**Six-axis arc welding robot arm, with pedestal and push-pull torch**

**Who needs it**
- Builders of welding cells, who set it beside their own tables and fixtures. They want an arm that arrives with its stand and torch, ready to connect.
- The work is thin sheet and light frames, welded with 1.2 mm wire.

**What it must do**
- Carry 20 kg at the tool flange, with the load's centre up to 60 mm in front of the flange and 50 mm off its axis.
- Reach 1,717 mm from the upright axis to the wrist centre, and work in to 500 mm.
- Serve stations all round, with no dead sector.
- Short moves: at least 150°/s on the three main axes and 350°/s at the wrist.
- Repeat to ±0.1 mm.

**Limits**
- At most 450 kg complete.
- Floor plate within 600 × 600 mm.
- 0 to 45 °C, welding spatter and grinding dust, two shifts a day.

**Must fit**
- Tools: ISO 9409-1-40-4-M6.
- Customers' own bases: four M16 bolts on a 335 mm square.
- Our controller: six 200 V servo channels, 24 V brake outputs, serial absolute encoders.

**Safety and service**
- ISO 10218-1. The main axes need end stops that catch a runaway at full speed and load, and can be put right on site.
- Routine greasing without taking the arm apart.
- The main cables can be renewed with the arm still on its base.

**Business**
- 1,200 a year. A middle-priced product: cost matters, but downtime costs the customer more.
- We machine, grind, cut and fold sheet, weld, mould, paint and assemble. Suppliers cast, forge, extrude, stamp and cut gears, and sell us drives and electrical parts.

**Design reasoning**

**What 20 kg does to each joint**

Full stretch with the arm level is the worst steady case. With estimated link masses, the shoulder holds 9.81 × (32 × 0.38 + 28 × 0.82 + 4 × 0.89 + 15 × 1.31 + 2 × 1.6 + 20 × 1.74) = 945 N m; the 4 kg are the wire buffer and its bracket on the elbow. At the wrist, the load's lever is √(165² + 50²) = 172 mm, so 196 N gives 34 N m, plus about 1 for the wrist itself. Two shifts mean that rated torque, not peak, has to cover these.

| Axis | Steady load, N m | Motor × ratio × efficiency, N m | Peak, N m | Top speed |
|---|---|---|---|---|
| Swivel | none | 8.3 × 111 × 0.8 = 737 | 2,000 | 197°/s |
| Shoulder | 945 | 8.3 × 161 × 0.8 = 1,069 | 2,690 | 175°/s |
| Elbow | 310 | 3.4 × 153 × 0.8 = 416 | 1,020 | 187°/s |
| Roll | 35 | 0.64 × 80 × 0.8 = 41 | 96 | 400°/s |
| Bend | 35 | 0.64 × 80 × 0.8 = 41 | 96 | 400°/s |
| Twist | 10 | 0.64 × 50 × 0.65 = 21 | 44 | 600°/s |

**Where the joints and motors go**

The shoulder stands 150 mm forward of the swivel axis. A 760 mm lower arm, a 140 mm rise and a 795 mm forearm give 150 + 760 + √(140² + 795²) = 1,717 mm. With the elbow folded 80° down, the wrist centre comes to 276 mm from the shoulder, or 426 mm from the swivel axis.

| Choice | Taken | Alternative | Why it loses |
|---|---|---|---|
| Elbow drive | At the elbow; its 15 kg cost the shoulder 112 N m | Parallelogram driven from the shoulder | At shoulder height, going from 500 mm to full stretch takes 154° of elbow. That leaves 13° to dead centre at each end, where the rod force is 4.4 times as high |
| Lower arm | On one side | Fork | The shoulder motor reaches 151 mm to the left, so the second leg would stand outside that |
| Main gears | Cycloidal | Planetary | One arc minute is 0.5 mm at full reach; three would cost 1.5 mm |
| Bend and twist motors | Inside the forearm, with belts | On the pivot | Each motor is 96 mm long; two would make the wrist over 300 mm wide, against 169 |
| Swivel cables | Loop that rolls round the reducer | Hollow reducer | The motor would have to leave the axis and drive through another gear |

**A full circle that still ends at a stop**

A fixed stop can't allow 360°. A 24 mm tooth and a 22 mm block at 207 mm radius use up 13°. So the tooth under the turret pushes a steel slider along a trough in the base, 27 mm each way, until a tube on the slider meets the trough's end 1° past ±180°.

Each main axis lands on soft aluminium tubes that fold in a runaway and are then renewed, with one screw each. The swivel's must absorb about 930 J; 42 kN × 23 mm = 966 J. The shoulder's take 42 kN × 17 mm = 714 J against 660, and the elbow's 16 kN × 13 mm = 208 J against 170. These forces and energies are estimates. At the swivel's peak torque the tube sees only 2,000 / 0.21 = 9.5 kN, so normal driving leaves it whole. In a runaway the motor still pushes, which leaves (42 − 9.5) × 23 = 748 J for 930. The shoulder's and elbow's fall short too, so before release all three axes need tubes sized with motor and gravity, and castings with the room and strength for them.

**A one-sided arm that twists and bends**

Every swivel start bends or twists the lower arm. It is a cored aluminium box, with a 38 mm deep channel outside it for the 35 mm conduit. Mid-arm its section modulus is about 45,000 mm³, so 2,000 N m gives at most 44 MPa. Eighteen M10 hold it at the shoulder. At 38 kN each and a friction of 0.15 they carry 6.7 kN m, against the drive's peak of 2.7; the crash load on this joint has to be worked out along with the new stops. A hard 3 mm plate spreads their heads' pressure on the casting.

**A forearm that rolls, and a wrist with no cables through it**

A hollow steel shaft carries the forearm. It runs in the roll gear's bearing and a thin crossed roller bearing 220 mm ahead. From the gear's seat to the front bearing, the aluminium housing grows 11 × 10⁻⁶ × 235 × 30 = 0.08 mm more than the steel in 30 K, so the front bearing may slide ±0.5 mm.

The bend belt drives a strain-wave gear at the pivot. The twist belt drives a mitre pair inside the wrist, then its own strain-wave gear. Bending therefore turns the flange slightly, and the controller must correct it. No robot cable crosses either joint. The bought torch is set so that its wire ends on the twist axis, and is mounted on a collision box.

**Cables**

The main harness rolls through ±180° on acetal, leaves the turret in conduit, passes up the lower arm and enters the elbow. The wrist's leads are a separate harness, wound 3¾ turns round the roll shaft. The power inlet needs 42 wires. Its four modules and two earth terminals give 8 + 3 × 12 + 2 = 46 places, and the 11 A motors have 16 A contacts.

**Pieces at 1,200 a year**

| Pieces | Material | Process | What it asks of the shape |
|---|---|---|---|
| Base, turret | Ductile iron | Sand casting, milling | Draft, cores, 3 mm stock on seats |
| Lower arm, elbow housing, forearm, wrist body | Aluminium A356 | Sand casting, milling | Openings that carry the cores |
| Forearm covers, elbow cap | Aluminium A356 | Gravity die casting | Draft, one faced rim |
| Pedestal, buffer bracket | S235 | Laser, saw, weld | Pedestal top faced after welding |
| Sheet covers, connector panel, lifting plate | Steel DC01 | Laser; some folded or rolled | Flat patterns |
| Stop cover, motor plates, loop hanger, roll clamp | S235 | Laser; hanger folded, motor plates bored | Plain plate |
| Hub plate | Wear steel 450 HB | Laser | Plain disc |
| Roll shaft | C45 | Forging, turning, grinding | Tube and flange in one |
| Wrist shafts, trunnions, tool flange, clamp disc, roll cap | C45 | Turning; fits ground where needed | Steps along one axis |
| Motor flanges, cartridge, input cap, torch adapter | 6061-T6 | Turning | Coaxial registers |
| Wrist nose and cap, torch bracket | 6061-T6 | Milling | Plain blocks |
| Stop slider | 42CrMo4 | Milling | Open pockets |
| Crush tubes | 6061-T4 | Turning | Thin, even wall |
| Cable liner, shelf, sleeve | Acetal | Laser; saw | Flat or plain tube |
| Encoder board | FR4 | Etched and routed | Flat outline |

Motors with brakes and encoders, reducers, bearings, belts, mitre gears, connectors and the torch set are bought.

**Building and servicing**

1. Weld the pedestal. Lay the harness in the base, fit the slider, and set the turret on with its drive.
2. Bolt the base down. Add the shoulder drive and lower arm.
3. Build the elbow with its two drives and the wound roll shaft; fit it, then the forearm.
4. Slide the bench-built wrist into the fork and push its trunnions in from outside. Fit belts, covers and torch.

The loop's upper clamp hangs on a bracket screwed from above, so the main harness lifts out with the turret in place. Every gear has a grease inlet and an outlet. The roll gear's outlet is behind a small hatch.

**Check against the brief**

| Target | Verdict |
|---|---|
| 20 kg at 60 and 50 mm | Met on rated torque at every axis; tightest at the shoulder, 945 of 1,069 N m. Not yet met on lasting strength: the lower arm's neck must be thickened |
| Reach 1,717 mm, in to 500 | Met: 1,717 and 426 mm |
| All round | Met by the arm itself: ±180°; missed with the welder's hose pack on, and to be tested once that has its loop |
| 150 and 350°/s | Met in short, lightly loaded moves: 175°/s at the slowest main axis, 400°/s at the wrist; with 20 kg to be tested |
| ±0.1 mm | To be tested |
| 450 kg | Met by estimate: 394 kg |
| Floor plate 600 × 600 mm | Met: 540 × 540 mm |
| Tool flange, foot bolts, controller | Met: four M6 on a 40 mm circle; four M16 on a 335 mm square; six 200 V motors with 24 V brakes and serial absolute encoders |
| 0 to 45 °C, spatter, dust | Bearing float provided; sealing to be tested |
| Two shifts | Motors hold the steady loads; their heating over a full work cycle at 45 °C, above all in the closed forearm, has to be worked out; endurance to be tested |
| ISO 10218-1, runaway stops | Missed: stops and brakes are fitted, but the stops are still too weak; drop test and conformity to be tested |
| Greasing | Met, with one hatch opened |
| Cable renewal | Provided for on the main harness, to be tested; the wrist's comes out with the roll shaft |
| Middle price | Not costed; pieces, bought parts and hours must be added up before release |

Trade-offs I accept, and what must still change before release (the model still has the weak stop tubes, their present castings and the thin lower-arm neck, and lacks the hose pack's loop):
- The shoulder's rated torque holds only to 1,500 × 6 / 161 = 56°/s. The controller must slow loaded moves above that.
- The lower arm's neck is its fatigue spot. I estimate about ±50 MPa, against some 60 for this casting, so the first arms need an endurance run. That is too thin where a break drops the load: a quarter more section modulus brings 40 MPa and a factor of 1.5, at some weight. But a swivel tube that also stops the motor must push with 930 / 23 + 9.5 = 50 kN, or 50 × 0.21 = 10.5 kN m; against a start's 2 kN m that makes up to 40 × 10.5 / 2 = 210 MPa, above the 165 MPa or so that is guaranteed as this casting's yield strength, so the crash asks for a still stronger neck, whose section has to be worked out.
- After a crash, the swivel's tooth and trough and the lower arm's elbow rib must be inspected as well as the tubes.
- The arm may be slung by its eyes only when folded. Unfolded it would tip, so a steel plate on the turret, below and behind the left eye, shows the folded pose, which the brakes hold. The pose is cut through the plate, so that it outlasts paint and spatter. A first lift just off the floor must still prove that the arm hangs level.
- The welder's hose pack allows the welding moves, not the arm's full travel. To weld all round, it needs a loop with slack for half a turn each way, whose length, floor room and way past the base's plugs have to be worked out.
- The power connector's ratings must be checked against its data sheet before release, at 45 °C and with the large motors' peaks of 3 × 11 = 33 A.

design.py (build123d, millimetres) builds the pieces and their assembly, and ends with product, the parts list, where each made piece names the folder of its shop programs. Its other words: bodies: what moves as one, the first standing still; joins: how the copies of a body hold; joints: a tree, each at 0 in the pose drawn; stops: copies that meet at the end of a range; couples: gears, screws, belts and cables; followers: pushed along until they touch; cables: drawn only; order: each copy with the way it comes from, and how far; show: about six seconds of the product at work; stands: false if it is held, hung or bolted down; mounted: what a wall, door or bench holds; pushed: stays until it is moved on; yearly: how many are made in a year; spec: the ratings, loads, sizes and flows of such a product; drives: what moves each axis; tools: tool points with their payload; unit: two parts of one bought reducer or screw; harnesses: wires and cables with their ends, holds and runs, cut to length; tolerances: datums, sizes and fits that matter, by piece. Part 1 of 5:

FILE: design.py
"""Six-axis arc welding robot, 20 kg payload and 1717 mm reach, on a pedestal, with a push-pull torch."""
import math
from collections import namedtuple
from functools import cache

from build123d import *


# ---------------------------------------------------------------- skeleton and pose
PEDESTAL_H = 500
SHOULDER_X, SHOULDER_Z = 150, 505
ARM_L, ELBOW_RISE, FORE_L, FLANGE_X = 760, 140, 795, 105
POSE = {"swivel": 24, "shoulder": -16, "elbow": -10.5, "roll": 0, "bend": -90, "twist": 0}
TRAVEL = {"swivel": (-180, 180), "shoulder": (-110, 155), "elbow": (-80, 145),  # elbow: against the lower arm, which gives +255 against the horizon
          "roll": (-200, 200), "bend": (-140, 140), "twist": (-360, 360)}  # the controller's limits for the bare flange; it also keeps the torch off the floor, the turret and the forearm

# Each link has x forward, y to its left and z up, with the arm upright and the forearm and wrist level.
TURRET = Pos(0, 0, PEDESTAL_H)
BASE = TURRET * Rot(0, 0, -POSE["swivel"])
ARM = TURRET * Pos(SHOULDER_X, 0, SHOULDER_Z) * Rot(0, POSE["shoulder"], 0)
ELBOW = ARM * Pos(0, 0, ARM_L) * Rot(0, -POSE["elbow"], 0)
FORE = ELBOW * Pos(0, 0, ELBOW_RISE)
WRIST = FORE * Pos(FORE_L, 0, 0) * Rot(0, -POSE["bend"], 0)
MIDDLE, SHOULDER, ARM_TOP, ROLL, PIVOT = (0, 0), (SHOULDER_X, SHOULDER_Z), (0, ARM_L), (0, ELBOW_RISE), (FORE_L, 0)

STOCK = 3  # on cast faces that are machined
SLIP = 0.04  # a pilot's clearance, off the shaft
TIGHT = 0.01  # a bearing's interference, on the ground shaft or off the bored seat; twice this in large aluminium seats
LEAD = 0.5  # lead-in chamfer of seats
EDGE = 0.3  # chamfer of turned edges
PIN_GRIP = 0.025  # a diamond pin's interference: its shank is ground to s6, for a hole of H7
NIP = 0.2  # left under a cap or ring that clamps a bearing, so that its screws load the bearing's ring
OVERRUN = 1  # degrees from the controller's limit to a mechanical stop
KEYS = {8: (2, 1.2), 12: (4, 2.5), 14: (5, 3), 19: (6, 3.5), 22: (6, 3.5)}  # DIN 6885, by shaft: width and height, depth in the shaft
PITCH = {3: 0.5, 4: 0.7, 5: 0.8, 6: 1, 8: 1.25, 10: 1.5, 12: 1.75, 16: 2}
CLEAR = {3: 3.4, 4: 4.5, 5: 5.5, 6: 6.6, 8: 9, 10: 11, 12: 13.5, 16: 18}
HEAD = {3: (5.5, 2.5), 4: (7, 3), 5: (8.5, 4), 6: (10, 5), 8: (13, 6), 10: (16, 8), 12: (18, 10)}  # ISO 4762: head, key

# Machined features. "way" is the side that the tool comes from; points are (y, z), (x, z) or (x, y) across it.
Holes = namedtuple("Holes", "way points top depth d kind frame", defaults=["through", Pos()])  # or blind, tap, tap through, ream, counterbore
Seat = namedtuple("Seat", "way centre d top floor cored lead", defaults=[0, 0])  # cored: the hole that is there before. Seats over 100 are circle-milled and gauged, not bored
Flat = namedtuple("Flat", "way outline top floor")
Pocket = namedtuple("Pocket", "way outline top floor cored", defaults=[False])  # cored: it is cast, with stock on wall and floor
Spigot = namedtuple("Spigot", "way centre d top floor rim")  # left standing; cleared out to rim
Groove = namedtuple("Groove", Spigot._fields)  # a ring in a face, from d out to rim
Turned = namedtuple("Turned", "start outside inside", defaults=[()])  # steps (diameter, up to) along z


def polar(r, angle, centre=MIDDLE):
    return centre[0] + r * math.cos(math.radians(angle)), centre[1] + r * math.sin(math.radians(angle))


def ring(d, count, first=0, centre=MIDDLE):
    return tuple(polar(d / 2, first + 360 * k / count, centre) for k in range(count))


def grid(us, vs):
    return [(u, v) for u in us for v in vs]


def shifted(points, centre):
    return [(u + centre[0], v + centre[1], *r) for u, v, *r in points]


def oblong(u0, u1, v0, v1, r=0):
    return [(u0, v0, r), (u1, v0, r), (u1, v1, r), (u0, v1, r)]


def octagon(u, v, c, r=0):
    return [(a, b, r) for a, b in ((c - u, -v), (u - c, -v), (u, c - v), (u, v - c), (u - c, v), (c - u, v), (-u, v - c), (-u, c - v))]


def sign(way):
    return -1 if way[0] == "-" else 1


def spot(way, point, level):
    xyz = list(point[:2])
    xyz.insert("XYZ".index(way[-1]), level)
    return Vector(*xyz)


def at(way, point, level, turn=0):
    """The place whose z points that way."""
    return Plane(spot(way, point, level), spot(way, (1, 0), 0), spot(way, MIDDLE, sign(way))).location * Rot(0, 0, turn)


# ---------------------------------------------------------------- bought drives
# Each cycloidal reducer takes grease from a nipple through its carrier's port, and lets it out at a plug in the motor flange.
SEAL_CORD, SEAL_DEPTH, PORT_D = 1.5, 1.15, 5  # O-rings of ports and motor pilots, squeezed 23%
Cycloid = namedtuple("Cycloid", "od pilot carrier top face rear race case_m case_holes out_m out_holes back_m back_holes port pin")  # pin: the dowel that clocks the carrier, so that its port meets the link's
CASE_FLANGE, CASE_BACK, OUT_DEPTH = 20, 18, 20
BIG_GEAR = Cycloid(244, 196, 168, 66, 76, 150, 16, 10, ring(220, 12, 15), 10,
                   tuple(polar(r, group + a) for group in (30, 150, 270) for r, a in ((68, -32), (68, -16), (68, 0), (68, 16), (68, 32), (50, 0))), 6, ring(182, 6), polar(50, 222), (0, 68))
SMALL_GEAR = Cycloid(190, 160, 130, 44, 49, 118, 12, 8, ring(175, 16, 11.25), 12,
                     tuple(polar(46, group + a) for group in (0, 180) for a in (-35, 0, 35)), 5, ring(146, 6), (0, 28), (0, -46))
Motor = namedtuple("Motor", "side corner plate frame brake encoder cap pilot shaft reach m holes socket end_m")
BIG_MOTOR = Motor(130, 14, 12, 96, 40, 48, 84, 110, 22, 55, 8, ring(145, 4, 45), 15, 6)
MID_MOTOR = Motor(100, 8, 10, 82, 38, 40, 70, 95, 19, 40, 6, ring(115, 4, 45), 15, 6)
FLAT_MOTOR = Motor(80, 6, 8, 45, 28, 23, 52, 70, 14, 28, 5, ring(90, 4, 45), 4, 4)
BIG_FACE, MID_FACE = -38, -36  # motor faces, behind the reducer's mounting face
MAIN_DRIVES = (BIG_GEAR, BIG_MOTOR, BIG_FACE), (SMALL_GEAR, MID_MOTOR, MID_FACE)
BIG_FLANGE, MID_FLANGE = (Turned(face, [(gear.pilot - 1, -CASE_BACK), (gear.rear - SLIP, 3 - CASE_BACK)], [(motor.pilot + 4, face + SEAL_DEPTH), (motor.pilot, 3 - CASE_BACK)])
                          for gear, motor, face in MAIN_DRIVES)
BIG_FLANGE_CUTS, MID_FLANGE_CUTS = ([Holes("-Z", gear.back_holes, face, -CASE_BACK - face, CLEAR[gear.back_m]), Holes("-Z", motor.holes, face, 13, motor.m, "tap"),
                                     Holes("-Z", [(motor.side / 2 + 5, 0)], face, 3 - CASE_BACK - face, 6, "tap through")] for gear, motor, face in MAIN_DRIVES)
TRUNK_D, LOOP_D, CONDUIT_D, HOSE_D, STRAP = 16, 18, 35, 30, 1.5
GLAND_HOLES, GLAND_T, GLAND_L = [(0, -29), (0, 29)], 4, 16
# The main axes run against tubes of soft aluminium. These bear a drive's peak torque unharmed; in a runaway they fold at a steady force, and are then renewed.
# Swivel 42 kN x 23 mm, shoulder 42 kN x 17 mm, elbow 16 kN x 13 mm, for 930, 660 and 170 J at top speed and full reach with 20 kg, rotors included
Tube = namedtuple("Tube", "d bore floor length")
SWIVEL_TUBE, SHOULDER_TUBE, ELBOW_TUBE = Tube(32, 26.5, 4, 40), Tube(32, 26.5, 4, 30), Tube(18, 14.5, 3, 22)
CARRIER_PIN, ROOT_PIN, ROLL_PIN, TORCH_PIN = (10, 20), (6, 12), (4, 8), (5, 12)  # dowels, half in each piece


def port_seat(way, port, face):
    return Holes(way, [port], face, SEAL_DEPTH, 9, "counterbore")


def pin_holes(way, points, face, pin):
    return Holes(way, points, face, pin[1] / 2 + 1, pin[0], "ream")


def zero_mark(way, point, face):
    """One of two dots that stand in line across a joint at its zero"""
    return Holes(way, [point], face, 0.6, 2, "blind")


def tube_shape(tube):
    return Turned(0, [(tube.d, tube.length)], [(0, tube.floor), (tube.bore, tube.length)])


def tube_hole(tube):
    return Holes("-Z", [MIDDLE], 0, tube.floor, CLEAR[5])


def tube_tap(seat, depth=10, kind="tap"):
    return Holes("+Z", [MIDDLE], 0, depth, 5, kind, seat)


def saddle_holes(seat, d, depth=8, kind="tap"):
    return Holes("+Z", grid([0], [-d / 2 - 9, d / 2 + 9]), 0, depth, 5, kind, seat)


# ---------------------------------------------------------------- pedestal and base
PLATE_T, COLUMN_SIDE, COLUMN_WALL = 20, 380, 9
TOP_T = PLATE_T - 1  # faced after welding
COLUMN_H = PEDESTAL_H - PLATE_T - TOP_T
PEDESTAL_TOP = octagon(218, 218, 26, 3)
FLOOR_PLATE, ANCHORS, ANCHOR_D, VENT_D = oblong(-270, 270, -270, 270, 20), grid([-235, 235], [-235, 235]), 22, 120
FOOT_BOLTS = grid([-167.5, 167.5], [-167.5, 167.5])
PEDESTAL_CUTS = [Flat("+Z", oblong(-220, 220, -220, 220), PLATE_T - TOP_T, 0), Holes("+Z", FOOT_BOLTS, 0, TOP_T, 16, "tap through")]

FOOT_HALF, FOOT_T, DRUM_D, DRUM_H, DRUM_BORE, DRUM_FLOOR = 190, 24, 378, 179, 350, 22
TURRET_Z = DRUM_H + 3
BOSS_Z, BOSS_T, BOSS_D = TURRET_Z - BIG_GEAR.face, 20, 190
BOSS_HOLLOW = [(0, -STOCK), (172, -STOCK), (166, BOSS_Z - BOSS_T - STOCK, 3), (0, BOSS_Z - BOSS_T - STOCK)]
BOX_X, BOX_HALF, BOX_H = -313, 100, 155
BOX_ROOM = oblong(-86, 86, 16, 143, 16)
DATUM_Y, DATUM_Z = -60, 30
LOOP_R = 145  # the harness rolls round the swivel on this radius
BASE_SADDLE, BATTERY_SADDLE = at("+Z", polar(LOOP_R, 146), DRUM_FLOOR, 56), at("+X", (48, 41), BOX_X)
FOOT_HOLES = Holes("+Z", FOOT_BOLTS, FOOT_T, FOOT_T, CLEAR[16])
BOSS_HOLES = Holes("-Z", [(u, -v) for u, v in BIG_GEAR.out_holes], BOSS_Z - BOSS_T, BOSS_T, CLEAR[10])
PANEL_TAPS = Holes("-X", grid([-90, 90], [12, 146]), BOX_X, 10, 5, "tap")
INLET_R, INLET_ANGLE, INLET_Z = 50, 138, BOSS_Z - BOSS_T / 2  # the swivel's grease comes in through drum and boss
BOSS_PORT = port_seat("+Z", polar(INLET_R, INLET_ANGLE), BOSS_Z)
INLET_TAP = Holes("+X", [(0, INLET_Z)], BOSS_D / 2 + 0.6, 8, 6, "tap", Rot(0, 0, INLET_ANGLE))
INLET_HOLES = [INLET_TAP._replace(top=DRUM_D / 2, depth=15, d=10, kind="through"), INLET_TAP._replace(depth=48, d=PORT_D, kind="blind"), INLET_TAP,
               BOSS_PORT._replace(depth=13, d=PORT_D, kind="blind")]
BASE_EARTH = Holes("+Z", [polar(125, 190)], DRUM_FLOOR, 9, 5, "tap")  # on a bare spot
LINER, LINER_T, SHELF, SHELF_T, SHELF_Z = (105, 171, -110, 122), 2, (121, 173, 105, 240), 5, DRUM_FLOOR + 125  # the loop's two legs glide on these: radii and angles
LINER_TAPS = Holes("+Z", [polar(126, angle) for angle in range(-104, 120, 55)], DRUM_FLOOR, 8, 5, "tap")
SHELF_TAPS = LINER_TAPS._replace(points=[polar(127, 126), polar(166, 126), polar(166, 212), polar(127, 233)])
# The swivel turns a full circle, so its stop gives way: a tooth under the turret's rim, or a dog in the rim's holes, pushes a slider along a greased trough
# until one of its tubes meets the trough's end. Wherever the slider was left, the tooth meets the flank of its nose. The hood covers it
STOP_X, TROUGH_Z, SLIDER_H, NOSE_H, SHOE_H, WEB_HALF, SLIDE, SLIDE_PLAY = -240, 145, 41, 35, 21, 11, 27, 0.2
SLIDER_SEAT, SLIDER = Pos(STOP_X, 0, TROUGH_Z), oblong(-39, 41, -23, 23, 3)
SLIDER_TUBES = [at(way, (0, SLIDER_H / 2), sign(way) * WEB_HALF) for way in ("+Y", "-Y")]
SLIDER_CUTS = [Pocket("+Z", oblong(10, 54, -38, 38, 10.5), SLIDER_H, NOSE_H),  # its nose passes under the rim, and its front shoe under the tooth
               *(Pocket("+Z", oblong(back, front, *sorted((s * WEB_HALF, s * out)), r), SLIDER_H, floor)
                 for back, front, out, r, floor in ((-12, 54, 36, 10.5, SHOE_H), (-23, 23, 32, 6.5, -0.5)) for s in (-1, 1))]
SLIDER_TAP = tube_tap(SLIDER_TUBES[0], 2 * WEB_HALF, "tap through")
TROUGH_END, TROUGH_TOP = SLIDE + WEB_HALF + SWIVEL_TUBE.length, TROUGH_Z + SLIDER_H + 2 * SLIDE_PLAY
TROUGH = oblong(STOP_X + SLIDER[0][0] - SLIDE_PLAY, STOP_X + SLIDER[1][0] + SLIDE_PLAY, -TROUGH_END, TROUGH_END, 6.5)
TROUGH_WALL, TROUGH_BELLY = oblong(-294, -216, -TROUGH_END - 18, TROUGH_END + 18, 6), oblong(-291, -188, TROUGH_Z - 10, BOX_H, 8)
STOP_COVER, STOP_COVER_T = oblong(-296, -231, TROUGH_WALL[0][1], TROUGH_WALL[2][1], 6), 6
STOP_COVER_TAPS = Holes("+Z", grid([-286], [-22, 22]) + grid([-268], [-TROUGH_END - 8, TROUGH_END + 8]), TROUGH_TOP, 13, 6, "tap")
ZERO_HOLE = polar(210, 157)  # a gauge pin drops through the turret's rim into the base at the swivel's zero
BASE_CUTS = [Flat("-Z", oblong(BOX_X - 6, FOOT_HALF + 6, -FOOT_HALF - 6, FOOT_HALF + 6), -STOCK, 0),
             Seat("-Z", MIDDLE, 158, BOSS_Z - BOSS_T - STOCK, BOSS_Z - BOSS_T), BOSS_HOLES,
             Seat("+Z", MIDDLE, BIG_GEAR.carrier, BOSS_Z + STOCK, BOSS_Z, lead=LEAD), BOSS_PORT, pin_holes("+Z", [(0, -BIG_GEAR.pin[1])], BOSS_Z, CARRIER_PIN),
             Flat("+Z", TROUGH_WALL, TROUGH_TOP + STOCK, TROUGH_TOP), Pocket("+Z", TROUGH, TROUGH_TOP, TROUGH_Z, True), STOP_COVER_TAPS, Holes("+Z", [ZERO_HOLE], BOX_H, 6, 6, "ream")]
BASE_SADDLE_TAPS = saddle_holes(BASE_SADDLE, LOOP_D)
DRAINS = ring(230, 4, 45)
BASE_DRAINS = [Holes("-Z", DRAINS, -STOCK, DRUM_FLOOR + STOCK, CLEAR[6]), Holes("-Z", DRAINS, -STOCK, 9, 18, "blind")]
PEDESTAL_DRAINS = [Holes("+Z", DRAINS, PLATE_T - TOP_T, PLATE_T, CLEAR[6]), Holes("+Z", DRAINS, PLATE_T - TOP_T, 7, 18, "blind")]
BASE_JIG = [FOOT_HOLES, PANEL_TAPS, Holes("+X", [(DATUM_Y, DATUM_Z)], FOOT_HALF + 3, 12, 12, "ream"), Holes("-Y", [(0, 10)], -FOOT_HALF - 3, 12, 10, "ream"),
            BASE_SADDLE_TAPS, BASE_EARTH, LINER_TAPS, SHELF_TAPS, *INLET_HOLES]

PANEL_T, HOOD_Z, HOOD_DEPTH, HOOD_GAP = 2, 226, 63, 2
# The power socket's frame holds four modules, from the top: EE for the S and L motors' phases and earths, then DD for the other phases, the other earths, and the brakes
Module = namedtuple("Module", "contacts pitch amps mm2")  # crimp contacts in two rows
MODULES = {"A": Module(8, 7, 16, 4), **dict.fromkeys("BCD", Module(12, 4.8, 10, 2.5))}
MODULE_PITCH, MODULE_OUTLINE, CONTACT_ROWS = 14.7, oblong(-17, 17, -7.1, 7.1, 1), (-3.2, 3.2)
MODULE_SEATS, FRAME_EARTHS = grid([0], [MODULE_PITCH * (k - (len(MODULES) - 1) / 2) for k in range(len(MODULES))]), grid([0], [-37, 37])
# Heavy-duty bulkhead housings and hoods. With their coding pins, neither plug enters its socket upside down
Housing = namedtuple("Housing", "flange screws cut back hood hood_h latch code modules", defaults=[()])
POWER_HOUSING = Housing(113, 103, 86, 5, 93.5, 76, 60, grid([-12, 12], [36]), MODULE_SEATS)  # size 16 B, with a high hood for its many cores
ENCODER_HOUSING = Housing(93, 83, 64, 10, 72, 60, 40, grid([12], [-26, 26]))  # size 10 B
SOCKETS, HOUSINGS = [(-58, 80), (-6, 80)], [POWER_HOUSING, ENCODER_HOUSING]
SOCKET_H, MODULE_BACK, LATCH_PIN_D, LATCH_Z, ENTRY_Z, ENTRY_L = 28, 10, 6, 8, 36, 14


def socket_cut(housing):
    return oblong(-17.5, 17.5, -housing.cut / 2, housing.cut / 2, 2)


def socket_holes(housing):
    return grid([-16, 16], [-housing.screws / 2, housing.screws / 2])


def socket_mouth(housing):
    return oblong(-17, 17, 5 - housing.hood / 2, housing.hood / 2 - 5, 2)


def latch_pins(housing):
    return grid([-housing.latch / 2, housing.latch / 2], [LATCH_Z])


SOCKET_CUTS = [shifted(socket_cut(housing), centre) for centre, housing in zip(SOCKETS, HOUSINGS)]
BOARD_AT, BOARD_W, BOARD_H, BOARD_T, BOARD_LIFT = (49, 103), 62, 70, 1.6, 6
BOARD_HOLES = grid([-26, 26], [-30, 30])
BOARD_PLUGS = {"J1": (0, 22), "J2": (0, 6), "J3": (0, -10), "BT1": (8, -27)}
CLINCH_HOLES = Holes("-X", [p for centre, housing in zip(SOCKETS, HOUSINGS) for p in shifted(socket_holes(housing), centre)], BOX_X - PANEL_T, PANEL_T, 5.4)
CELL_D, CELL_L, FOAM_T = 15, 51, 1.5  # the saddle presses the cell a third into the foam
EARTH_STUD = Holes("+X", [(SOCKETS[1][0], 26)], BOX_X, PANEL_T, CLEAR[5])  # under the encoder socket
NUT_T, LUG_T, STAR_T = 4.7, 0.8, 0.6
HOOD_HOLES = Holes("+Z", grid([BOX_X + 10], [-82, 82]), HOOD_Z, PANEL_T, CLINCH_HOLES.d)  # for an overrun switch's bracket; screws keep them clean
BATTERY_HOLES = saddle_holes(BATTERY_SADDLE, TRUNK_D, PANEL_T, "through")._replace(d=CLEAR[5])
STANDOFF_HOLES = Holes("-X", shifted(BOARD_HOLES, BOARD_AT), BOX_X - PANEL_T, PANEL_T, 4.2)

# ---------------------------------------------------------------- turret
RIM_D, RIM_T, TUB_R, TUB_Z, DECK_Z, WELL_R, WELL_Z = 452, 12, 188, 292, 250, 174, 206
WALL_OUT, WALL_IN, RING_D, RING_BACK, SHOULDER_FACE = -91, -73, 268, -42, -71
TURRET_DISC = [(0, TURRET_Z - STOCK), (262, TURRET_Z - STOCK), (264, TURRET_Z), (RIM_D, TURRET_Z), (RIM_D, TURRET_Z + RIM_T, 2), (410, TURRET_Z + RIM_T, 4), (398, 208, 8), (2 * TUB_R, 213, 5), (2 * TUB_R, DECK_Z), (0, DECK_Z)]
TURRET_WALL = [(-138, 276), (140, 276), (160, 335), (200, 420), (150, 570), (38, 570)]
# The breast rises from the tub to the shoulder's ring, and its right flank sweeps in to the wall: z, the flank's y at the cable hood, x and y of the right, middle and left points, and the wall
TURRET_BREAST = [(280, -160, 142, -121, 187, 0, 88, 164, 16), (296, -152, 147, -112, 186, 0, 104, 153, 17), (325, -120, 172, -97, 194, 0, 138, 130, 19), (365, -94, 205, -90, 213, -4, 180, 92, 22),
                 (410, -84, 245, -89, 247, -20, 232, 48, 26), (455, -84, 275, -89, 276, -36, 270, 10, 26), (500, -84, 285, -89, 286, -54, 284, -22, 26), (545, -84, 272, -86, 273, -66, 272, -46, 22)]
HOOD_ROOM = [(-64, 238, 8), (54, 238, 8), (54, 296, 8), (0, 354, 8), (-24, 354, 12), (-64, 306, 8)]
BRACE_LUG = [(170, 296, 8), (188, 296, 8), (196, 322, 20), (240, 328, 9), (240, 355, 9), (180, 358, 9)]  # for the shipping brace
STOP_POCKET = [(-94, 100, 128, 238, 270, 13), (-99, 92, 138, 228, 280, 16), (-116, 88, 144, 223, 284, 14), (-180, 85, 148, 220, 286, 12)]  # y, rear, front, low, top and corner radius
ARM_OUT, ARM_IN, ARM_WEB, ARM_FRONT, ARM_REAR = -250, -163, -212, 95, -42
ARM_BACK, ARM_DOWN = (Pos(SHOULDER_X, 0, SHOULDER_Z) * Rot(0, limit + s * OVERRUN, 0) for s, limit in zip((-1, 1), TRAVEL["shoulder"]))  # where the arm lies at each stop
# The shoulder's two tubes stand on a rib on the arm's inner side. The front one meets the low block over the turret's pocket, the rear one the crown of the cable hood
SHOULDER_STOP_Y, FRONT_STOP, REAR_STOP, SHOULDER_RIB_HALF = -135, (66, 176), (-36, 206), 18
SHOULDER_STOPS = [at(way, (SHOULDER_STOP_Y, z), x) for way, (x, z) in (("+X", FRONT_STOP), ("-X", REAR_STOP))]
SHOULDER_RIB = [(x, z + s * SHOULDER_RIB_HALF, 2) for (x, z), s in ((FRONT_STOP, -1), (FRONT_STOP, 1), (REAR_STOP, 1), (REAR_STOP, -1))]


def struck(arm, stop, reach, along):
    """The x and z of a place on the turret that lies level with the end of a tube, that far along the arm from its middle."""
    x, _, z = (arm * Pos(stop[0] + reach, 0, stop[1] + along)).position
    return x, z


STOP_BLOCK = [(74, 284, 6), (*struck(ARM_DOWN, FRONT_STOP, SHOULDER_TUBE.length, 23), 6), (*struck(ARM_DOWN, FRONT_STOP, SHOULDER_TUBE.length, -20), 9), (84, 322, 20)]
CABLE_HOOD = [(-200, DECK_Z), (200, DECK_Z), (200, TUB_Z), (86, TUB_Z, 30), (*struck(ARM_BACK, REAR_STOP, -SHOULDER_TUBE.length, -26), 18),
              (*struck(ARM_BACK, REAR_STOP, -SHOULDER_TUBE.length, 26), 36), (-98, TUB_Z, 30), (-200, TUB_Z)]
EYES, EYE_Z = grid([-86], [-127, 127]), 370  # the arm is slung only when folded (shoulder -105, elbow -80), where it hangs level
EYE_POST = [(0, 200), (42, 200), (34, EYE_Z + STOCK, 3), (0, EYE_Z + STOCK)]
MARK_Y, MARK_Z = -107, 657
MARK_BLOCK = [(124, 622), (200, 618), (189, MARK_Z + STOCK, 8), (135, MARK_Z + STOCK, 8)]
MARK_PAD_ANGLE, MARK_PAD_Z = -106, 199
HOSE_POST, HOSE_Z = (62, 146), 328
# The loop's upper saddle hangs on a bracket that is screwed from above, and lifts out of the well with the harness
HANGER_R, HANGER_ANGLE, HANGER_T, HANGER_WEB, HANGER, HANGER_WAY = LOOP_R + 2, 146, 4, -16, oblong(-23, 23, -34, 10, 5), oblong(-25, 25, -20, 14, 4)
LOOP_SADDLE, WELL_SADDLE, HOSE_SADDLE = at("-Z", polar(HANGER_R, HANGER_ANGLE), TURRET_Z, 90 - HANGER_ANGLE), at("+X", (30, 262), -158, 90), at("+Z", HOSE_POST, HOSE_Z)
TURRET_GLAND = Pos(-10, -146, 312) * Rot(0, 0, 30) * at("-Y", MIDDLE, 0, 60)
SHIELD_T, SHIELD_FROM, SHIELD_TO = 1.2, -118, -67  # the curved cover, in degrees round the tub
SHIELD = [(-100, 226), (90, 226), (90, 276), (52, 292), (36, 280, 12), (-18, 280, 26), (-18, 338, 26), (12, 346), (5, 366, 4), (-22, 366, 8), (-36, 358, 8), (-100, 288)]
SHIELD_SCREWS = [(-114.5, 240), (-114.5, 288), (-70.5, 238), (-70.5, 270), (-92, 360)]
# A plate by the left eye shows the folded pose, the only one for lifting, cut through at 1:20: the turret, an arrow over the eyes, and the lower arm and forearm as bars (y, z, length, angle).
# It is seen from the robot's left, so the front is at -y
LIFT_SEAT, LIFT_PLATE, LIFT_SCREWS, LIFT_SCREW_Z = Rot(0, 0, 148), oblong(-41, 41, 227, 284, 5), (-10, 10), 255.5
LIFT_SHAPES, LIFT_BARS = ([(-22, 232, 1), (-4, 232, 1), (-4, 246, 1), (-22, 251, 1)], [(-11.7, 274), (-5.7, 274), (-8.7, 279)]), [(-2.2, 252.3, 38, -15), (1.1, 262.2, 40, -25)]
SKIRT, SKIRT_Z = (379, 391), 169  # laps over the drum and keeps dirt out
TOOTH, DOG_HOLES = [(190, 13), (224, 10.5)], ring(430, 12)  # the swivel's stop: radius and half width of each end
KERB, KERB_Z, SLOT, LID, LID_T = (115, 176, 130, 185), 224, (132, 166, HANGER_ANGLE, 177), (116, 172, 133, 184), 2  # the harness's way up: a slot with a kerb and a lid
LID_HOLE, LID_HOLE_D, LID_TAPS = (150, 168), 24, Holes("+Z", [polar(123, 158), polar(123, 178)], KERB_Z, 8, 5, "tap")
HANGER_SEAT, HANGER_DROP = at("+Z", polar(HANGER_R, HANGER_ANGLE), KERB_Z, HANGER_ANGLE), KERB_Z - TURRET_Z
HANGER_TAPS = Holes("+Z", grid([-3, 14], [-28]), 0, 9, 5, "tap", HANGER_SEAT)
HANGER_CUTS = [Holes("+Z", HANGER_TAPS.points, HANGER_T, HANGER_T, CLEAR[5]), saddle_holes(HANGER_SEAT.inverse() * LOOP_SADDLE, LOOP_D, HANGER_T, "tap through")]
TURRET_EARTH = Holes("+Z", [(-168, 14)], 284, 9, 5, "tap")  # on a bare spot
SWIVEL_TAPS = Holes("-Z", BIG_GEAR.case_holes, TURRET_Z, WELL_Z - TURRET_Z, 10, "tap through")
SHOULDER_TAPS = Holes("-Y", shifted(BIG_GEAR.case_holes, SHOULDER), SHOULDER_FACE, 18, 10, "tap")
EYE_TAPS = Holes("+Z", EYES, EYE_Z, 24, 12, "tap")
MARK_TAPS = Holes("+Z", grid([150, 174], [-88]), MARK_Z, 10, 6, "tap")  # for the zeroing gauge; screws keep them clean
TURRET_CUTS = [Seat("-Z", MIDDLE, 266, TURRET_Z - STOCK, TURRET_Z, BIG_GEAR.pilot - 2 * STOCK),
               Seat("-Z", MIDDLE, BIG_GEAR.pilot, TURRET_Z, WELL_Z + 1, BIG_GEAR.pilot - 2 * STOCK, LEAD),
               SWIVEL_TAPS._replace(points=[p for p in BIG_GEAR.case_holes if p[1] > WALL_IN]),
               Holes("-Z", [p for p in BIG_GEAR.case_holes if p[1] < WALL_IN], TURRET_Z, 17.5, 10, "tap"),  # blind under the shoulder's wall
               Holes("-Z", DOG_HOLES[1:], TURRET_Z, RIM_T, 10, "tap through"),  # for dogs that narrow the swivel's range
               Holes("-Z", [ZERO_HOLE], TURRET_Z, RIM_T + 1, 6, "ream"),
               Seat("-Y", SHOULDER, BIG_GEAR.od + 2, -112, SHOULDER_FACE - STOCK, BIG_GEAR.od - 4),
               Seat("-Y", SHOULDER, BIG_GEAR.od + 2, SHOULDER_FACE - STOCK, SHOULDER_FACE, BIG_GEAR.pilot - 2 * STOCK),
               Seat("-Y", SHOULDER, BIG_GEAR.pilot, SHOULDER_FACE, -28, BIG_GEAR.pilot - 2 * STOCK, LEAD), SHOULDER_TAPS,
               Flat("+Z", oblong(132, 192, MARK_Y, -56), MARK_Z + STOCK, MARK_Z), *(Seat("+Z", eye, 38, EYE_Z + STOCK, EYE_Z) for eye in EYES)]
SHIELD_TAPS = [Holes("+X", [(0, z)], TUB_R, 9, 5, "tap", Rot(0, 0, angle)) for angle, z in SHIELD_SCREWS]
LIFT_TAPS = [Holes("+X", [(0, LIFT_SCREW_Z)], TUB_R, 9, 5, "tap", LIFT_SEAT * Rot(0, 0, angle)) for angle in LIFT_SCREWS]
TURRET_SADDLE_TAPS = [saddle_holes(WELL_SADDLE, TRUNK_D), saddle_holes(HOSE_SADDLE, HOSE_D)]
TURRET_GLAND_TAPS = Holes("+Z", GLAND_HOLES, 0, 12, 5, "tap through", TURRET_GLAND)
TURRET_JIG = [HANGER_TAPS, EYE_TAPS, MARK_TAPS, TURRET_GLAND_TAPS, *SHIELD_TAPS, *LIFT_TAPS, *TURRET_SADDLE_TAPS, LID_TAPS, TURRET_EARTH, zero_mark("+X", (-82, SHOULDER_Z), SHOULDER_X + RING_D / 2 + 1.5),
              Holes("-Y", [(169, 639)], MARK_Y, 8, 6, "ream"), Holes("+X", [(-60, 0)], RING_D / 2, 8, 6, "tap", Pos(SHOULDER_X, 0, SHOULDER_Z) * Rot(0, -50, 0)),  # for the gauge, and a hose clip
              Holes("+Z", DOG_HOLES[:1], TURRET_Z + RIM_T, 1, 10, "blind"), Holes("+Z", [polar(212, MARK_PAD_ANGLE)], MARK_PAD_Z, 6, 5, "blind"),  # marks over the tooth and in the rim's pad
              Holes("+X", [(0, WELL_Z + 6)], TUB_R + 12, 36, 10, "through", Rot(0, 0, 100))]  # drains the well

# ---------------------------------------------------------------- lower arm
ELBOW_FACE = -60
HUB_FACE, TOP_FACE, HUB_T = SHOULDER_FACE - BIG_GEAR.face, ELBOW_FACE - SMALL_GEAR.face, 20
ARM_SIDE = [(117, 0), (ARM_FRONT, 200, 400), (ARM_FRONT, 560, 600), (76, 838, 76), (-90, 838, 80), (-72, 690, 200), (ARM_REAR, 560, 250), (ARM_REAR, 205, 60),
            (-60, 165, 14), (-60, 139, 8), (-54, 125, 20), (-66, 96, 30), (-100, 0)]
ARM_EDGE = [(-176, 0), (ARM_OUT, 145, 12), (ARM_OUT, 533, 20), (-180, 690, 200), (-136, 845), (-106, 845), (-106, 680, 40), (ARM_IN, 520, 200), (ARM_IN, 170, 90), (-112, 85), (-112, 0)]
ARM_HUB = [(0, -104), (240, -104, 2), (238, -160, 14), (218, -181, 6), (0, -181)]
ARM_CHANNEL = [(96, 0), (85, 200, 400), (85, 560, 600), (77, 684), (-60, 684), (-32, 560, 250), (-32, 200, 60), (-46, 160), (-30, 100), (-60, 0)]
ARM_FLOOR = [(-167, -10), (-167, 85, 40), (ARM_WEB, 165, 40), (ARM_WEB, 530, 100), (-168, 700), (-270, 700), (-270, -10)]
ARM_CUTAWAY = [(-181, -10), (-181, 124, 50), (-260, 146), (-260, -10)]  # in the rear flank; it sweeps out of the hub's face, as the swivel bends the neck to and fro
ARM_CORE = [(-175, 205, 10), (-200, 205, 10), (-200, 528, 90), (-168, 650, 10), (-130, 650, 10), (-175, 522, 210)]  # a closed box takes the swivel's twist
ARM_WALL, CORE_PRINT_D, OUTER_PRINTS, INNER_PRINTS = 14, 36, grid([26], [250, 400]), grid([26], [325, 575])
TOP_POCKET = [(76, 696, 8), (67, 829, 68), (-80, 829, 70), (-64, 696, 8)]
GUARD, GUARD_T = [(-40, 174, 5), (88, 150, 8), (88, 527, 5), (-40, 513, 5)], 2
GUARD_TAPS = Holes("-Y", [(-28, 212), (78, 196), (78, 505), (-28, 493)], ARM_OUT, 14, 6, "tap")
HUB_HOLES = Holes("-Y", BIG_GEAR.out_holes, HUB_FACE - HUB_T, HUB_T, CLEAR[10])
TOP_HOLES = Holes("-Y", shifted(SMALL_GEAR.out_holes, ARM_TOP), TOP_FACE - HUB_T, HUB_T, CLEAR[12])
GREASE_TAPS = [Holes("-Y", [BIG_GEAR.port], HUB_FACE - HUB_T, HUB_T, 6, "tap through"), Holes("-Y", shifted([SMALL_GEAR.port], ARM_TOP), TOP_FACE - HUB_T, HUB_T, 6, "tap through")]
ARM_PORTS = [port_seat("+Y", taps.points[0], taps.top + HUB_T) for taps in GREASE_TAPS]
ARM_PINS = [pin_holes("+Y", [BIG_GEAR.pin], HUB_FACE, CARRIER_PIN), pin_holes("+Y", shifted([SMALL_GEAR.pin], ARM_TOP), TOP_FACE, CARRIER_PIN)]
ARM_CUTS = [Seat("+Y", MIDDLE, BIG_GEAR.carrier, HUB_FACE + STOCK, HUB_FACE, lead=LEAD), Seat("+Y", ARM_TOP, SMALL_GEAR.carrier, TOP_FACE + STOCK, TOP_FACE, lead=LEAD),
            Seat("-Y", MIDDLE, 164, HUB_HOLES.top - 2, HUB_HOLES.top), Seat("-Y", ARM_TOP, 118, TOP_HOLES.top - 2, TOP_HOLES.top), HUB_HOLES, TOP_HOLES, GUARD_TAPS, *GREASE_TAPS, *ARM_PORTS]
HUB_PLATE_D, HUB_PLATE_T = 162, 3  # hard steel under the shoulder's eighteen screws: 38 kN each gives 150 MPa on the casting
ARM_SADDLES = [at("-Y", (34, 330), ARM_WEB, 90), at("-Y", (28, 470), ARM_WEB, 90)]
ARM_SADDLE_TAPS = [saddle_holes(seat, CONDUIT_D, 12, "tap through") for seat in ARM_SADDLES]
STOP_RIB, STOP_RIB_Y, STOP_RIB_Z, LUG_Y = (14, 37), -85, ARM_L - 120, -103.5  # on the arm's inner side, with a tube for each end of the elbow's travel
ELBOW_STOPS = [at(way, (LUG_Y + ELBOW_TUBE.d / 2, STOP_RIB_Z), x) for way, x in zip(("+X", "-X"), STOP_RIB[::-1])]
BRACE_SEAT, BRACE_PAD = at("+X", (-174, 245), ARM_FRONT + 10), oblong(-10, 10, -21, 21, 3)  # for the shipping brace
ARM_EARTH = Holes("-Y", [(-14, 440)], ARM_WEB, 12, 5, "tap through")  # on a bare spot
CLIP_TAP = Holes("-Y", [(27, 806)], TOP_HOLES.top, 10, 6, "tap")  # for a hose clip
ARM_JIG = [*map(tube_tap, SHOULDER_STOPS), tube_tap(ELBOW_STOPS[0], STOP_RIB[1] - STOP_RIB[0], "tap through"), Holes("+Z", grid([0], [-12, 12]), 0, 9, 5, "tap", BRACE_SEAT),
           *ARM_PINS, *ARM_SADDLE_TAPS, ARM_EARTH, CLIP_TAP, zero_mark("+X", (-109, 0), 120), zero_mark("+Z", (0, -114), 838)]

# ---------------------------------------------------------------- elbow housing and roll drive
CASE_REAR, CASE_FRONT, CASE_NOSE, CASE_RIGHT, CASE_LEFT, CASE_LOW, CASE_TOP = -75, 184, 264, -82, 67, 76, 214
CASE_BOX = [(CASE_RIGHT, CASE_LOW, 16), (CASE_LEFT, CASE_LOW, 20), (CASE_LEFT, CASE_TOP, 20), (CASE_RIGHT, CASE_TOP, 8)]
CASE_ROOM = oblong(-74, 59, 84, 206, 30)
BARREL_D, BARREL_END = 146, 243
BULKHEAD_X, BULKHEAD_T, ROLL_UNIT_T, ROLL_MOTOR_X, ROLL_OUT_X, ROLL_RING_X, ROOT_X = 12, 16, 17, -19, 41, 247, 267
CHEEK_REAR, CHEEK_OUT = 148, -124
CASE_PLAN = [(CASE_REAR - STOCK, CASE_RIGHT), (CHEEK_REAR, CASE_RIGHT, 6), (CHEEK_REAR, CHEEK_OUT, 18), (CASE_FRONT, CHEEK_OUT), (CASE_FRONT, CASE_LEFT), (CASE_REAR - STOCK, CASE_LEFT)]
# The box runs out into the round barrel: x, right, left, low, top, and the radii of the four corners
CASE_SNOUT = [(CASE_FRONT, CHEEK_OUT, CASE_LEFT, CASE_LOW, CASE_TOP, *(r for _, _, r in CASE_BOX)), (200, CHEEK_OUT, CASE_LEFT, CASE_LOW, CASE_TOP, 16, 28, 28, 12), (213, -116, 69, 74, CASE_TOP, 26, 46, 46, 26),
              (218, -96, 70, 72, CASE_TOP, 46, 56, 56, 46), (223, -79, 71, 69, 213, 62, 65, 65, 62), *((x, -72, 72, 68, 212, 69, 69, 69, 69) for x in (233, ROLL_RING_X + STOCK))]
CHEEK_ROOM, AIR_BOSS = oblong(CHEEK_REAR + 9, 204, CHEEK_OUT + 9, -30, 14), (180, 190)
CASE_CHIN, CHIN_HALF = [(36, 100), (198, 100, 12), (92, -15), (70, 20)], 46
CHIN_ROOM = [(100, 68, 5), (154, 68, 5), (119, 29, 5)]
# The shroud is a bowl round the front of the elbow's motor: length along its crown (two to a degree), right, left, crown radius, and the radii of its two shoulders
SHROUD = [(-137, -70, 47, 95, 7, 15), (-132, -77, 58, 111, 10, 24), (-116, -80, 67, 118, 12, 28), (-80, -80, 78, 118, 12, 32), (-30, -80, 82, 116, 12, 32), (16, -80, 75, 113, 12, 26),
          (56, -76, 67, 113, 12, 18), (100, -72, 60, 113, 12, 12), (160, -72, 44, 113, 12, 8)]
SHROUD_WALL, SHROUD_BORE = 12, 170
REST_PADS, REST_Y = [(-58, 110), (165, 175)], max(row[2] for row in SHROUD)  # the casting's datum pads, level with the shroud's rim
WING = [(-96, 154, 208, 80, 196, 24), (-118, 152, 211, 80, 186, 24), (-132, 148, 213, 86, 173, 24), (-150, 143, 215, 89, 168, 26),  # y, rear, front, low, top and corner radius
        (-172, 142, 216, 89, 167, 26), (-204, 150, 210, 96, 160, 26)]
WING_ROOM = [(120, -50), (156, -86, 20), (158, -122, 20), (152, -143, 4), (207, -175, 4), (208, -150, 20), (196, -110, 20), (186, -50)]
ELBOW_GLAND = Pos(176, -170, 128) * Rot(0, 0, -30) * at("-Y", MIDDLE, 0)
ROLL_UNIT_HOLES, ROLL_OUT_HOLES, ROOT_HOLES, ROLL_CABLE = ring(82, 8, 22.5), ring(32, 8), ring(96, 6, 30), (-35, 0)
ROOT_PILOT, CAP_X, CAP_T, CAP_WALL = 108, -130, 6, 4
CAP_TAPS = Holes("-X", grid([-71, 56], [87, 203]), CASE_REAR, 12, 5, "tap")
CAP_PAD, CAP_CLIP_TAP = oblong(-80, -70, 154, 180, 3), Holes("-Y", [(-100, 170)], -79, 10, 6, "tap through")  # for a hose clip
BULKHEAD_TAPS = Holes("-X", shifted(ROLL_UNIT_HOLES, ROLL), BULKHEAD_X, BULKHEAD_T, 5, "tap through")
HATCH, HATCH_T = [(-72, 146, 4), (-28, 146, 6), (-28, 104, 4), (128, 104, 4), (128, 172, 2), (141, 172, 4), (141, 206, 4), (-72, 206, 4)], 2
HATCH_WAYS = [(-56, 154, 12), (-18, 154, 16), (-18, 120, 12), (82, 120, 12), (82, 188, 12), (-56, 188, 12)], oblong(94, 124, 120, 188, 12)  # with a bar between
HATCH_TAPS = Holes("-Y", [(-50, 198), (64, 198), (132, 198), (-22, 111), (92, 111)], CASE_RIGHT, 8, 5, "tap")
DECK_TAPS = Holes("+Z", grid([0, 150], [-32, 40]), CASE_TOP, 12, 6, "tap")
LEAD_HOLE, LEAD_HOLE_D, LEAD_D = (-48, 158), 34, 8  # passes the elbow motor's plugs
ELBOW_EARTH = Holes("+Y", [(-30, 120)], CASE_LEFT, 8, 5, "tap through")  # on a bare spot
STOP_LUGS = [Rot(0, limit + s * OVERRUN, 0) * Pos(0, 0, -ARM_L) for s, limit in zip((-1, 1), TRAVEL["elbow"])]  # where the lower arm lies at each stop
LOW_LUG = shifted([(0, -34), (0, LUG_Y), (28, LUG_Y, 16), (32, CASE_RIGHT + 8, 14), (60, CASE_RIGHT + 8), (60, -34)], (STOP_RIB[1] + ELBOW_TUBE.length, 0))  # a web braces it against the box
HIGH_LUG = shifted([(0, 18, 7), (0, -18, 7), (-48, -18, 11), (-22, 18, 16)], (STOP_RIB[0] - ELBOW_TUBE.length, STOP_RIB_Z))
# The reducer's bearing alone holds the roll shaft endwise. The forearm's bearing, 110 x 126 x 8, floats: its one-piece outer ring slides in a steel cap as the housing warms.
# The cap takes its centre from the bearing
ROLL_RING, ROLL_SEAL, ROLL_FLOAT = (110, 126, 8), (110, 125, 7), 0.5
ROLL_RING_END, ROLL_SEAL_X, ROLL_CAP_HOLES, ROLL_CLAMP_HOLES = ROLL_RING_X + ROLL_RING[2], CASE_NOSE - ROLL_SEAL[2], ring(136, 12, 15), ring(100, 12, 15)
ROLL_CAP = Turned(BARREL_END, [(BARREL_D, CASE_NOSE)], [(ROLL_RING[1] + 1.5 * TIGHT, ROLL_RING_END + ROLL_FLOAT), (121, ROLL_SEAL_X), (ROLL_SEAL[1], CASE_NOSE)])
ROLL_CAP_CUTS = [Holes("+Z", ROLL_CAP_HOLES, CASE_NOSE, CASE_NOSE - BARREL_END, CLEAR[4]), Holes("+Z", ROLL_CAP_HOLES, CASE_NOSE, 4.5, 7.5, "counterbore")]
ROLL_MARK = zero_mark("+X", (0, CASE_NOSE - 3), BARREL_D / 2)
ROLL_CLAMP, ROLL_PORT_X = (88, 115, 4), ROLL_MOTOR_X + 7.5
ELBOW_TAPS = Holes("-Y", SMALL_GEAR.case_holes, ELBOW_FACE, 17, 8, "tap")
ELBOW_CUTS = [Flat("-X", oblong(CASE_RIGHT - 2, CASE_LEFT + 2, CASE_LOW - 1, CASE_TOP + 2), CASE_REAR - STOCK, CASE_REAR),
              Seat("-X", ROLL, 96, BULKHEAD_X - STOCK, BULKHEAD_X, 66), Seat("-X", ROLL, 72, BULKHEAD_X, BULKHEAD_X + BULKHEAD_T + 1, 66, LEAD), CAP_TAPS, BULKHEAD_TAPS,
              Seat("+X", ROLL, ROLL_RING[1] + 2, ROLL_RING_X + STOCK, ROLL_RING_X - ROLL_FLOAT, 118), Spigot("+X", ROLL, ROLL_RING[1] - 3 * SLIP, ROLL_RING_X + STOCK, BARREL_END, BARREL_D + 4),
              Holes("+X", shifted(ROLL_CAP_HOLES, ROLL), BARREL_END, 10, 4, "tap"),
              Seat("-Y", MIDDLE, SMALL_GEAR.od + 2, CASE_RIGHT - 1, ELBOW_FACE, SMALL_GEAR.pilot - 2 * STOCK),
              Seat("-Y", MIDDLE, SMALL_GEAR.pilot, ELBOW_FACE, -17, SMALL_GEAR.pilot - 2 * STOCK, LEAD), ELBOW_TAPS]

ELBOW_GLAND_TAPS = Holes("+Z", GLAND_HOLES, 0, 10, 5, "tap", ELBOW_GLAND)
ELBOW_JIG = [HATCH_TAPS, DECK_TAPS, ELBOW_GLAND_TAPS, ELBOW_EARTH, Holes("+Y", [(ROLL_PORT_X, ELBOW_RISE)], CASE_LEFT, 8, 10), zero_mark("-Y", (0, 100), CASE_RIGHT)]
ROLL_FLANGE = Turned(ROLL_MOTOR_X, [(102, BULKHEAD_X - ROLL_UNIT_T)], [(FLAT_MOTOR.pilot, BULKHEAD_X - ROLL_UNIT_T)])
ROLL_FLANGE_CUTS = [Holes("-Z", ROLL_UNIT_HOLES, ROLL_MOTOR_X, 14, CLEAR[5]), Holes("-Z", ROLL_UNIT_HOLES, ROLL_MOTOR_X, 6, 10, "counterbore"),
                    Holes("-Z", FLAT_MOTOR.holes, ROLL_MOTOR_X, 14, 5, "tap through")]
ROLL_PORTS = [Holes(way, [(0, ROLL_PORT_X)], sign(way) * 51, 17, 6, "tap through") for way in ("+X", "-X")]  # grease in from the left wall, air out behind the hatch
ROLL_SHAFT = Turned(ROLL_OUT_X - 3, [(14 - SLIP, ROLL_OUT_X), (50, ROLL_RING_X + 2 * NIP), (ROLL_RING[0] + TIGHT, ROLL_RING_END), (114, ROLL_SEAL_X), (ROLL_SEAL[0], CASE_NOSE),
                                     (ROOT_PILOT - 3 * SLIP, ROOT_X)], [(0, ROLL_OUT_X + 8), (43, ROOT_X)])
ROLL_FILLET = 5  # between the shaft's tube and its flange
ROOT_PIN_AT, ROLL_PIN_AT = (48, 0), polar(21, 22.5)
ROLL_SHAFT_CUTS = [Holes("+Z", ROOT_HOLES, ROOT_X, 20, 6, "tap through"), Holes("+Z", [ROLL_CABLE], ROOT_X, 22, 16), pin_holes("+Z", [ROOT_PIN_AT], ROOT_X, ROOT_PIN),
                   Holes("+Z", ROLL_CLAMP_HOLES, ROOT_X, 20, 4, "tap through"), Holes("-Z", ROLL_OUT_HOLES, ROLL_OUT_X, 8, CLEAR[6]), pin_holes("-Z", [ROLL_PIN_AT], ROLL_OUT_X, ROLL_PIN)]
COIL_X, COIL_R = 46, 40  # where the wrist leads start to coil round the roll shaft
COIL_RIB_Z = ELBOW_RISE + COIL_R + 15
SLEEVE_D, SLEEVE_WALL, SLEEVE_L = 55, 2, 202.5  # lies loose on the shaft under the wrist leads
# The buffer's welded bracket: a deck on the housing, a box section across it with a pad on top, and an upright holder on the far side
DECK_T, HOLDER_T, HOLDER_Y = 6, 4, 152
DECK = [(-55, -72, 6), (120, -72, 20), (160, -40, 20), (242, -40, 6), (242, 55, 6), (-55, 55, 6)]
BEAM_X, BEAM_Y, BEAM_W, BEAM_H, BEAM_WALL = 209, -28, 50, 40, 2
BEAM_L, BEAM_TOP = HOLDER_Y - BEAM_Y, CASE_TOP + DECK_T + BEAM_H
BEAM_PAD = [(172, -38, 6), (238, -38, 6), (238, HOLDER_Y), (172, HOLDER_Y)]
HOLDER = [(84, 190, 8), (120, 190, 12), (160, 212, 30), (242, 212, 10), (248, 276, 14), (290, 276, 6), (290, 298, 6), (212, 312, 60), (150, 312, 50), (84, 256, 20)]
BUFFER_Y, BUFFER_W, BUFFER_HOLES = HOLDER_Y + HOLDER_T, 42, [(102, 226), (160, 262), (262, 287)]
BUFFER_IN, BUFFER_OUT, BUFFER_MID = (4, -28), (286, 276), BUFFER_Y + BUFFER_W / 2
BUFFER = [(-20, BUFFER_IN[1], 6), (22, BUFFER_IN[1], 6), (22, 150, 90), (150, 232, 120), (BUFFER_OUT[0], 232, 8), (BUFFER_OUT[0], 296, 8), (120, 300, 150), (-20, 180, 150)]

# ---------------------------------------------------------------- forearm
FORE_HALF, FORE_R, COVER_X, RECESS_Y, RECESS_R, CHEEK_Y, CROTCH_X = 58, 53, 445, 46, 43, 39, 690
ROOT_T, ROOT_WASHER = 11, (6.4, 12, 1.6)
FORE_ROOT = [(0, ROOT_X - 2 - STOCK), (124, ROOT_X - 2 - STOCK), (124, 281, 4), (106, 286, 8), (100, 440), (0, 440)]
FORE_SIDE = oblong(COVER_X - FORE_R, FORE_L + FORE_R, -FORE_R, FORE_R, FORE_R)
FORE_ROOM, ROOM_HALF, LEAD_WAY = oblong(431, 674, -CHEEK_Y, CHEEK_Y, 8), 46, oblong(-43, 0, -10, 10, 10)
FORE_TIES = {"tube": at("+Y", (402, 0), LEAD_WAY[0][0]), "fork": at("-Z", (532, -24), ROOM_HALF)}  # bridges for the wrist harness, reached through the twist motor's window
FORK_GAP = [(CROTCH_X - 14, -60), (CROTCH_X, -30, 20), (CROTCH_X, 30, 20), (CROTCH_X - 14, 60), (900, 60), (900, -60)]
BEND_MOTOR_X, TWIST_MOTOR_X = FORE_L - 170, FORE_L - 315  # belts of 450 and 740
MOTOR_PLATE, MOTOR_PLATE_T, PLATE_SLOTS, SLOT_L = octagon(58, 41, 12, 2), 6, grid([-50, 50], [-20, 20]), 8.5
COVER_SCREWS, COVER_H, COVER_BEVEL, COVER_LIP, COVER_T = grid([FORE_L - 90 * k for k in range(5)], [-48, 48]), 26.5, 12, 4, 4.5
TRUNNION_HOLES, SPLINE_HOLES, TRUNNION_D = ring(78, 12, 15), ring(62, 16), 70
COVER_TAPS = {way: Holes(way, COVER_SCREWS, sign(way) * FORE_HALF, 10, 4, "tap") for way in ("-Y", "+Y")}
CHEEK_TAPS = {way: Holes(way, shifted(TRUNNION_HOLES, PIVOT), sign(way) * RECESS_Y, RECESS_Y - CHEEK_Y, 3, "tap through") for way in ("-Y", "+Y")}
PLATE_TAPS = {way: Holes(way, shifted(PLATE_SLOTS, (x, 0)), sign(way) * RECESS_Y, 10, 4, "tap") for way, x in (("-Y", BEND_MOTOR_X), ("+Y", TWIST_MOTOR_X))}
FORE_CUTS = [cut for way in ("-Y", "+Y") for s in [sign(way)] for cut in (
    Flat(way, oblong(COVER_X - 56, FORE_L + 56, -56, 56), s * (FORE_HALF + 2), s * FORE_HALF),
    Pocket(way, oblong(COVER_X - RECESS_R, FORE_L + RECESS_R, -RECESS_R, RECESS_R, RECESS_R), s * FORE_HALF, s * RECESS_Y),
    Seat(way, PIVOT, TRUNNION_D, s * RECESS_Y, s * (CHEEK_Y - 1), TRUNNION_D - 2 * STOCK, LEAD), COVER_TAPS[way], CHEEK_TAPS[way], PLATE_TAPS[way])]
FORE_CUTS += [Flat("-X", oblong(-64, 64, -64, 64), ROOT_X - 2 - STOCK, ROOT_X - 2), Seat("-X", MIDDLE, ROOT_PILOT, ROOT_X - 2, ROOT_X, 60, LEAD), Holes("-X", ROOT_HOLES, ROOT_X, ROOT_T, CLEAR[6]),
              pin_holes("-X", [ROOT_PIN_AT], ROOT_X, ROOT_PIN)]
# The end of each flute is milled from the side as a seat for its washer.
FORE_CUTS += [Pocket(way, oblong(ROOT_X + ROOT_T, ROOT_X + ROOT_T + 10, v - 9, v + 9, 3.5), sign(way) * 62, sign(way) * floor)
              for ways, across, floor in ((("-Y", "+Y"), (-24, 24), 35), (("-Z", "+Z"), (0,), 41.5)) for way in ways for v in across]
FORE_EARTH = Holes("-Y", [(545, -31)], -RECESS_Y, RECESS_Y - CHEEK_Y, 4, "tap through")
FORE_CLIP_TAPS, CLIP_BOSS_D, CLIP_BOSS_H = Holes("-Z", grid([530, 566], [0]), -FORE_R, 8, 5, "tap"), 12, 7  # bosses inside the floor keep these holes blind
FORE_JIG = [FORE_EARTH, FORE_CLIP_TAPS, Holes("+Y", grid([354, 367], [0]), 46, 7, 4, "tap", Rot(150, 0, 0)),  # two pairs for hose clips
            zero_mark("+Y", (ROOT_X + 3, 0), 62), zero_mark("+Z", (FORE_L, CHEEK_Y + 3), FORE_R)]
COVER_MID = (COVER_X + FORE_L) / 2
COVER_HOLES = shifted(COVER_SCREWS, (-COVER_MID, 0))
COVER_CUTS = [Flat("-Z", oblong(-232, 232, -56, 56), -1.5, 0), Holes("-Z", COVER_HOLES, 0, COVER_LIP, CLEAR[4])]
PULLEY_TEETH, PULLEY_D, PULLEY_Y, PULLEY_W, GROOVE_W, GROOVE_DEPTH, BELT_W, BELT_T = 22, 33.9, 66.5, 12, 3.2, 2.2, 9, 1.7  # HTD 5M
PULLEY_HUB, MOTOR_PULLEY_HUB = 18, 25.5  # the driven pulley's hub is turned down to the inner ring that it bears on
PULLEY_FLOOR_Y, SHAFT_END_Y = PULLEY_Y + 8.5, PULLEY_Y + 8  # every hub is keyed, and a screw in the shaft's end holds it against a shoulder
END_WASHER, TWIST_WASHER = (4.5, 18, 1.5), (3.4, 12, 1.5)
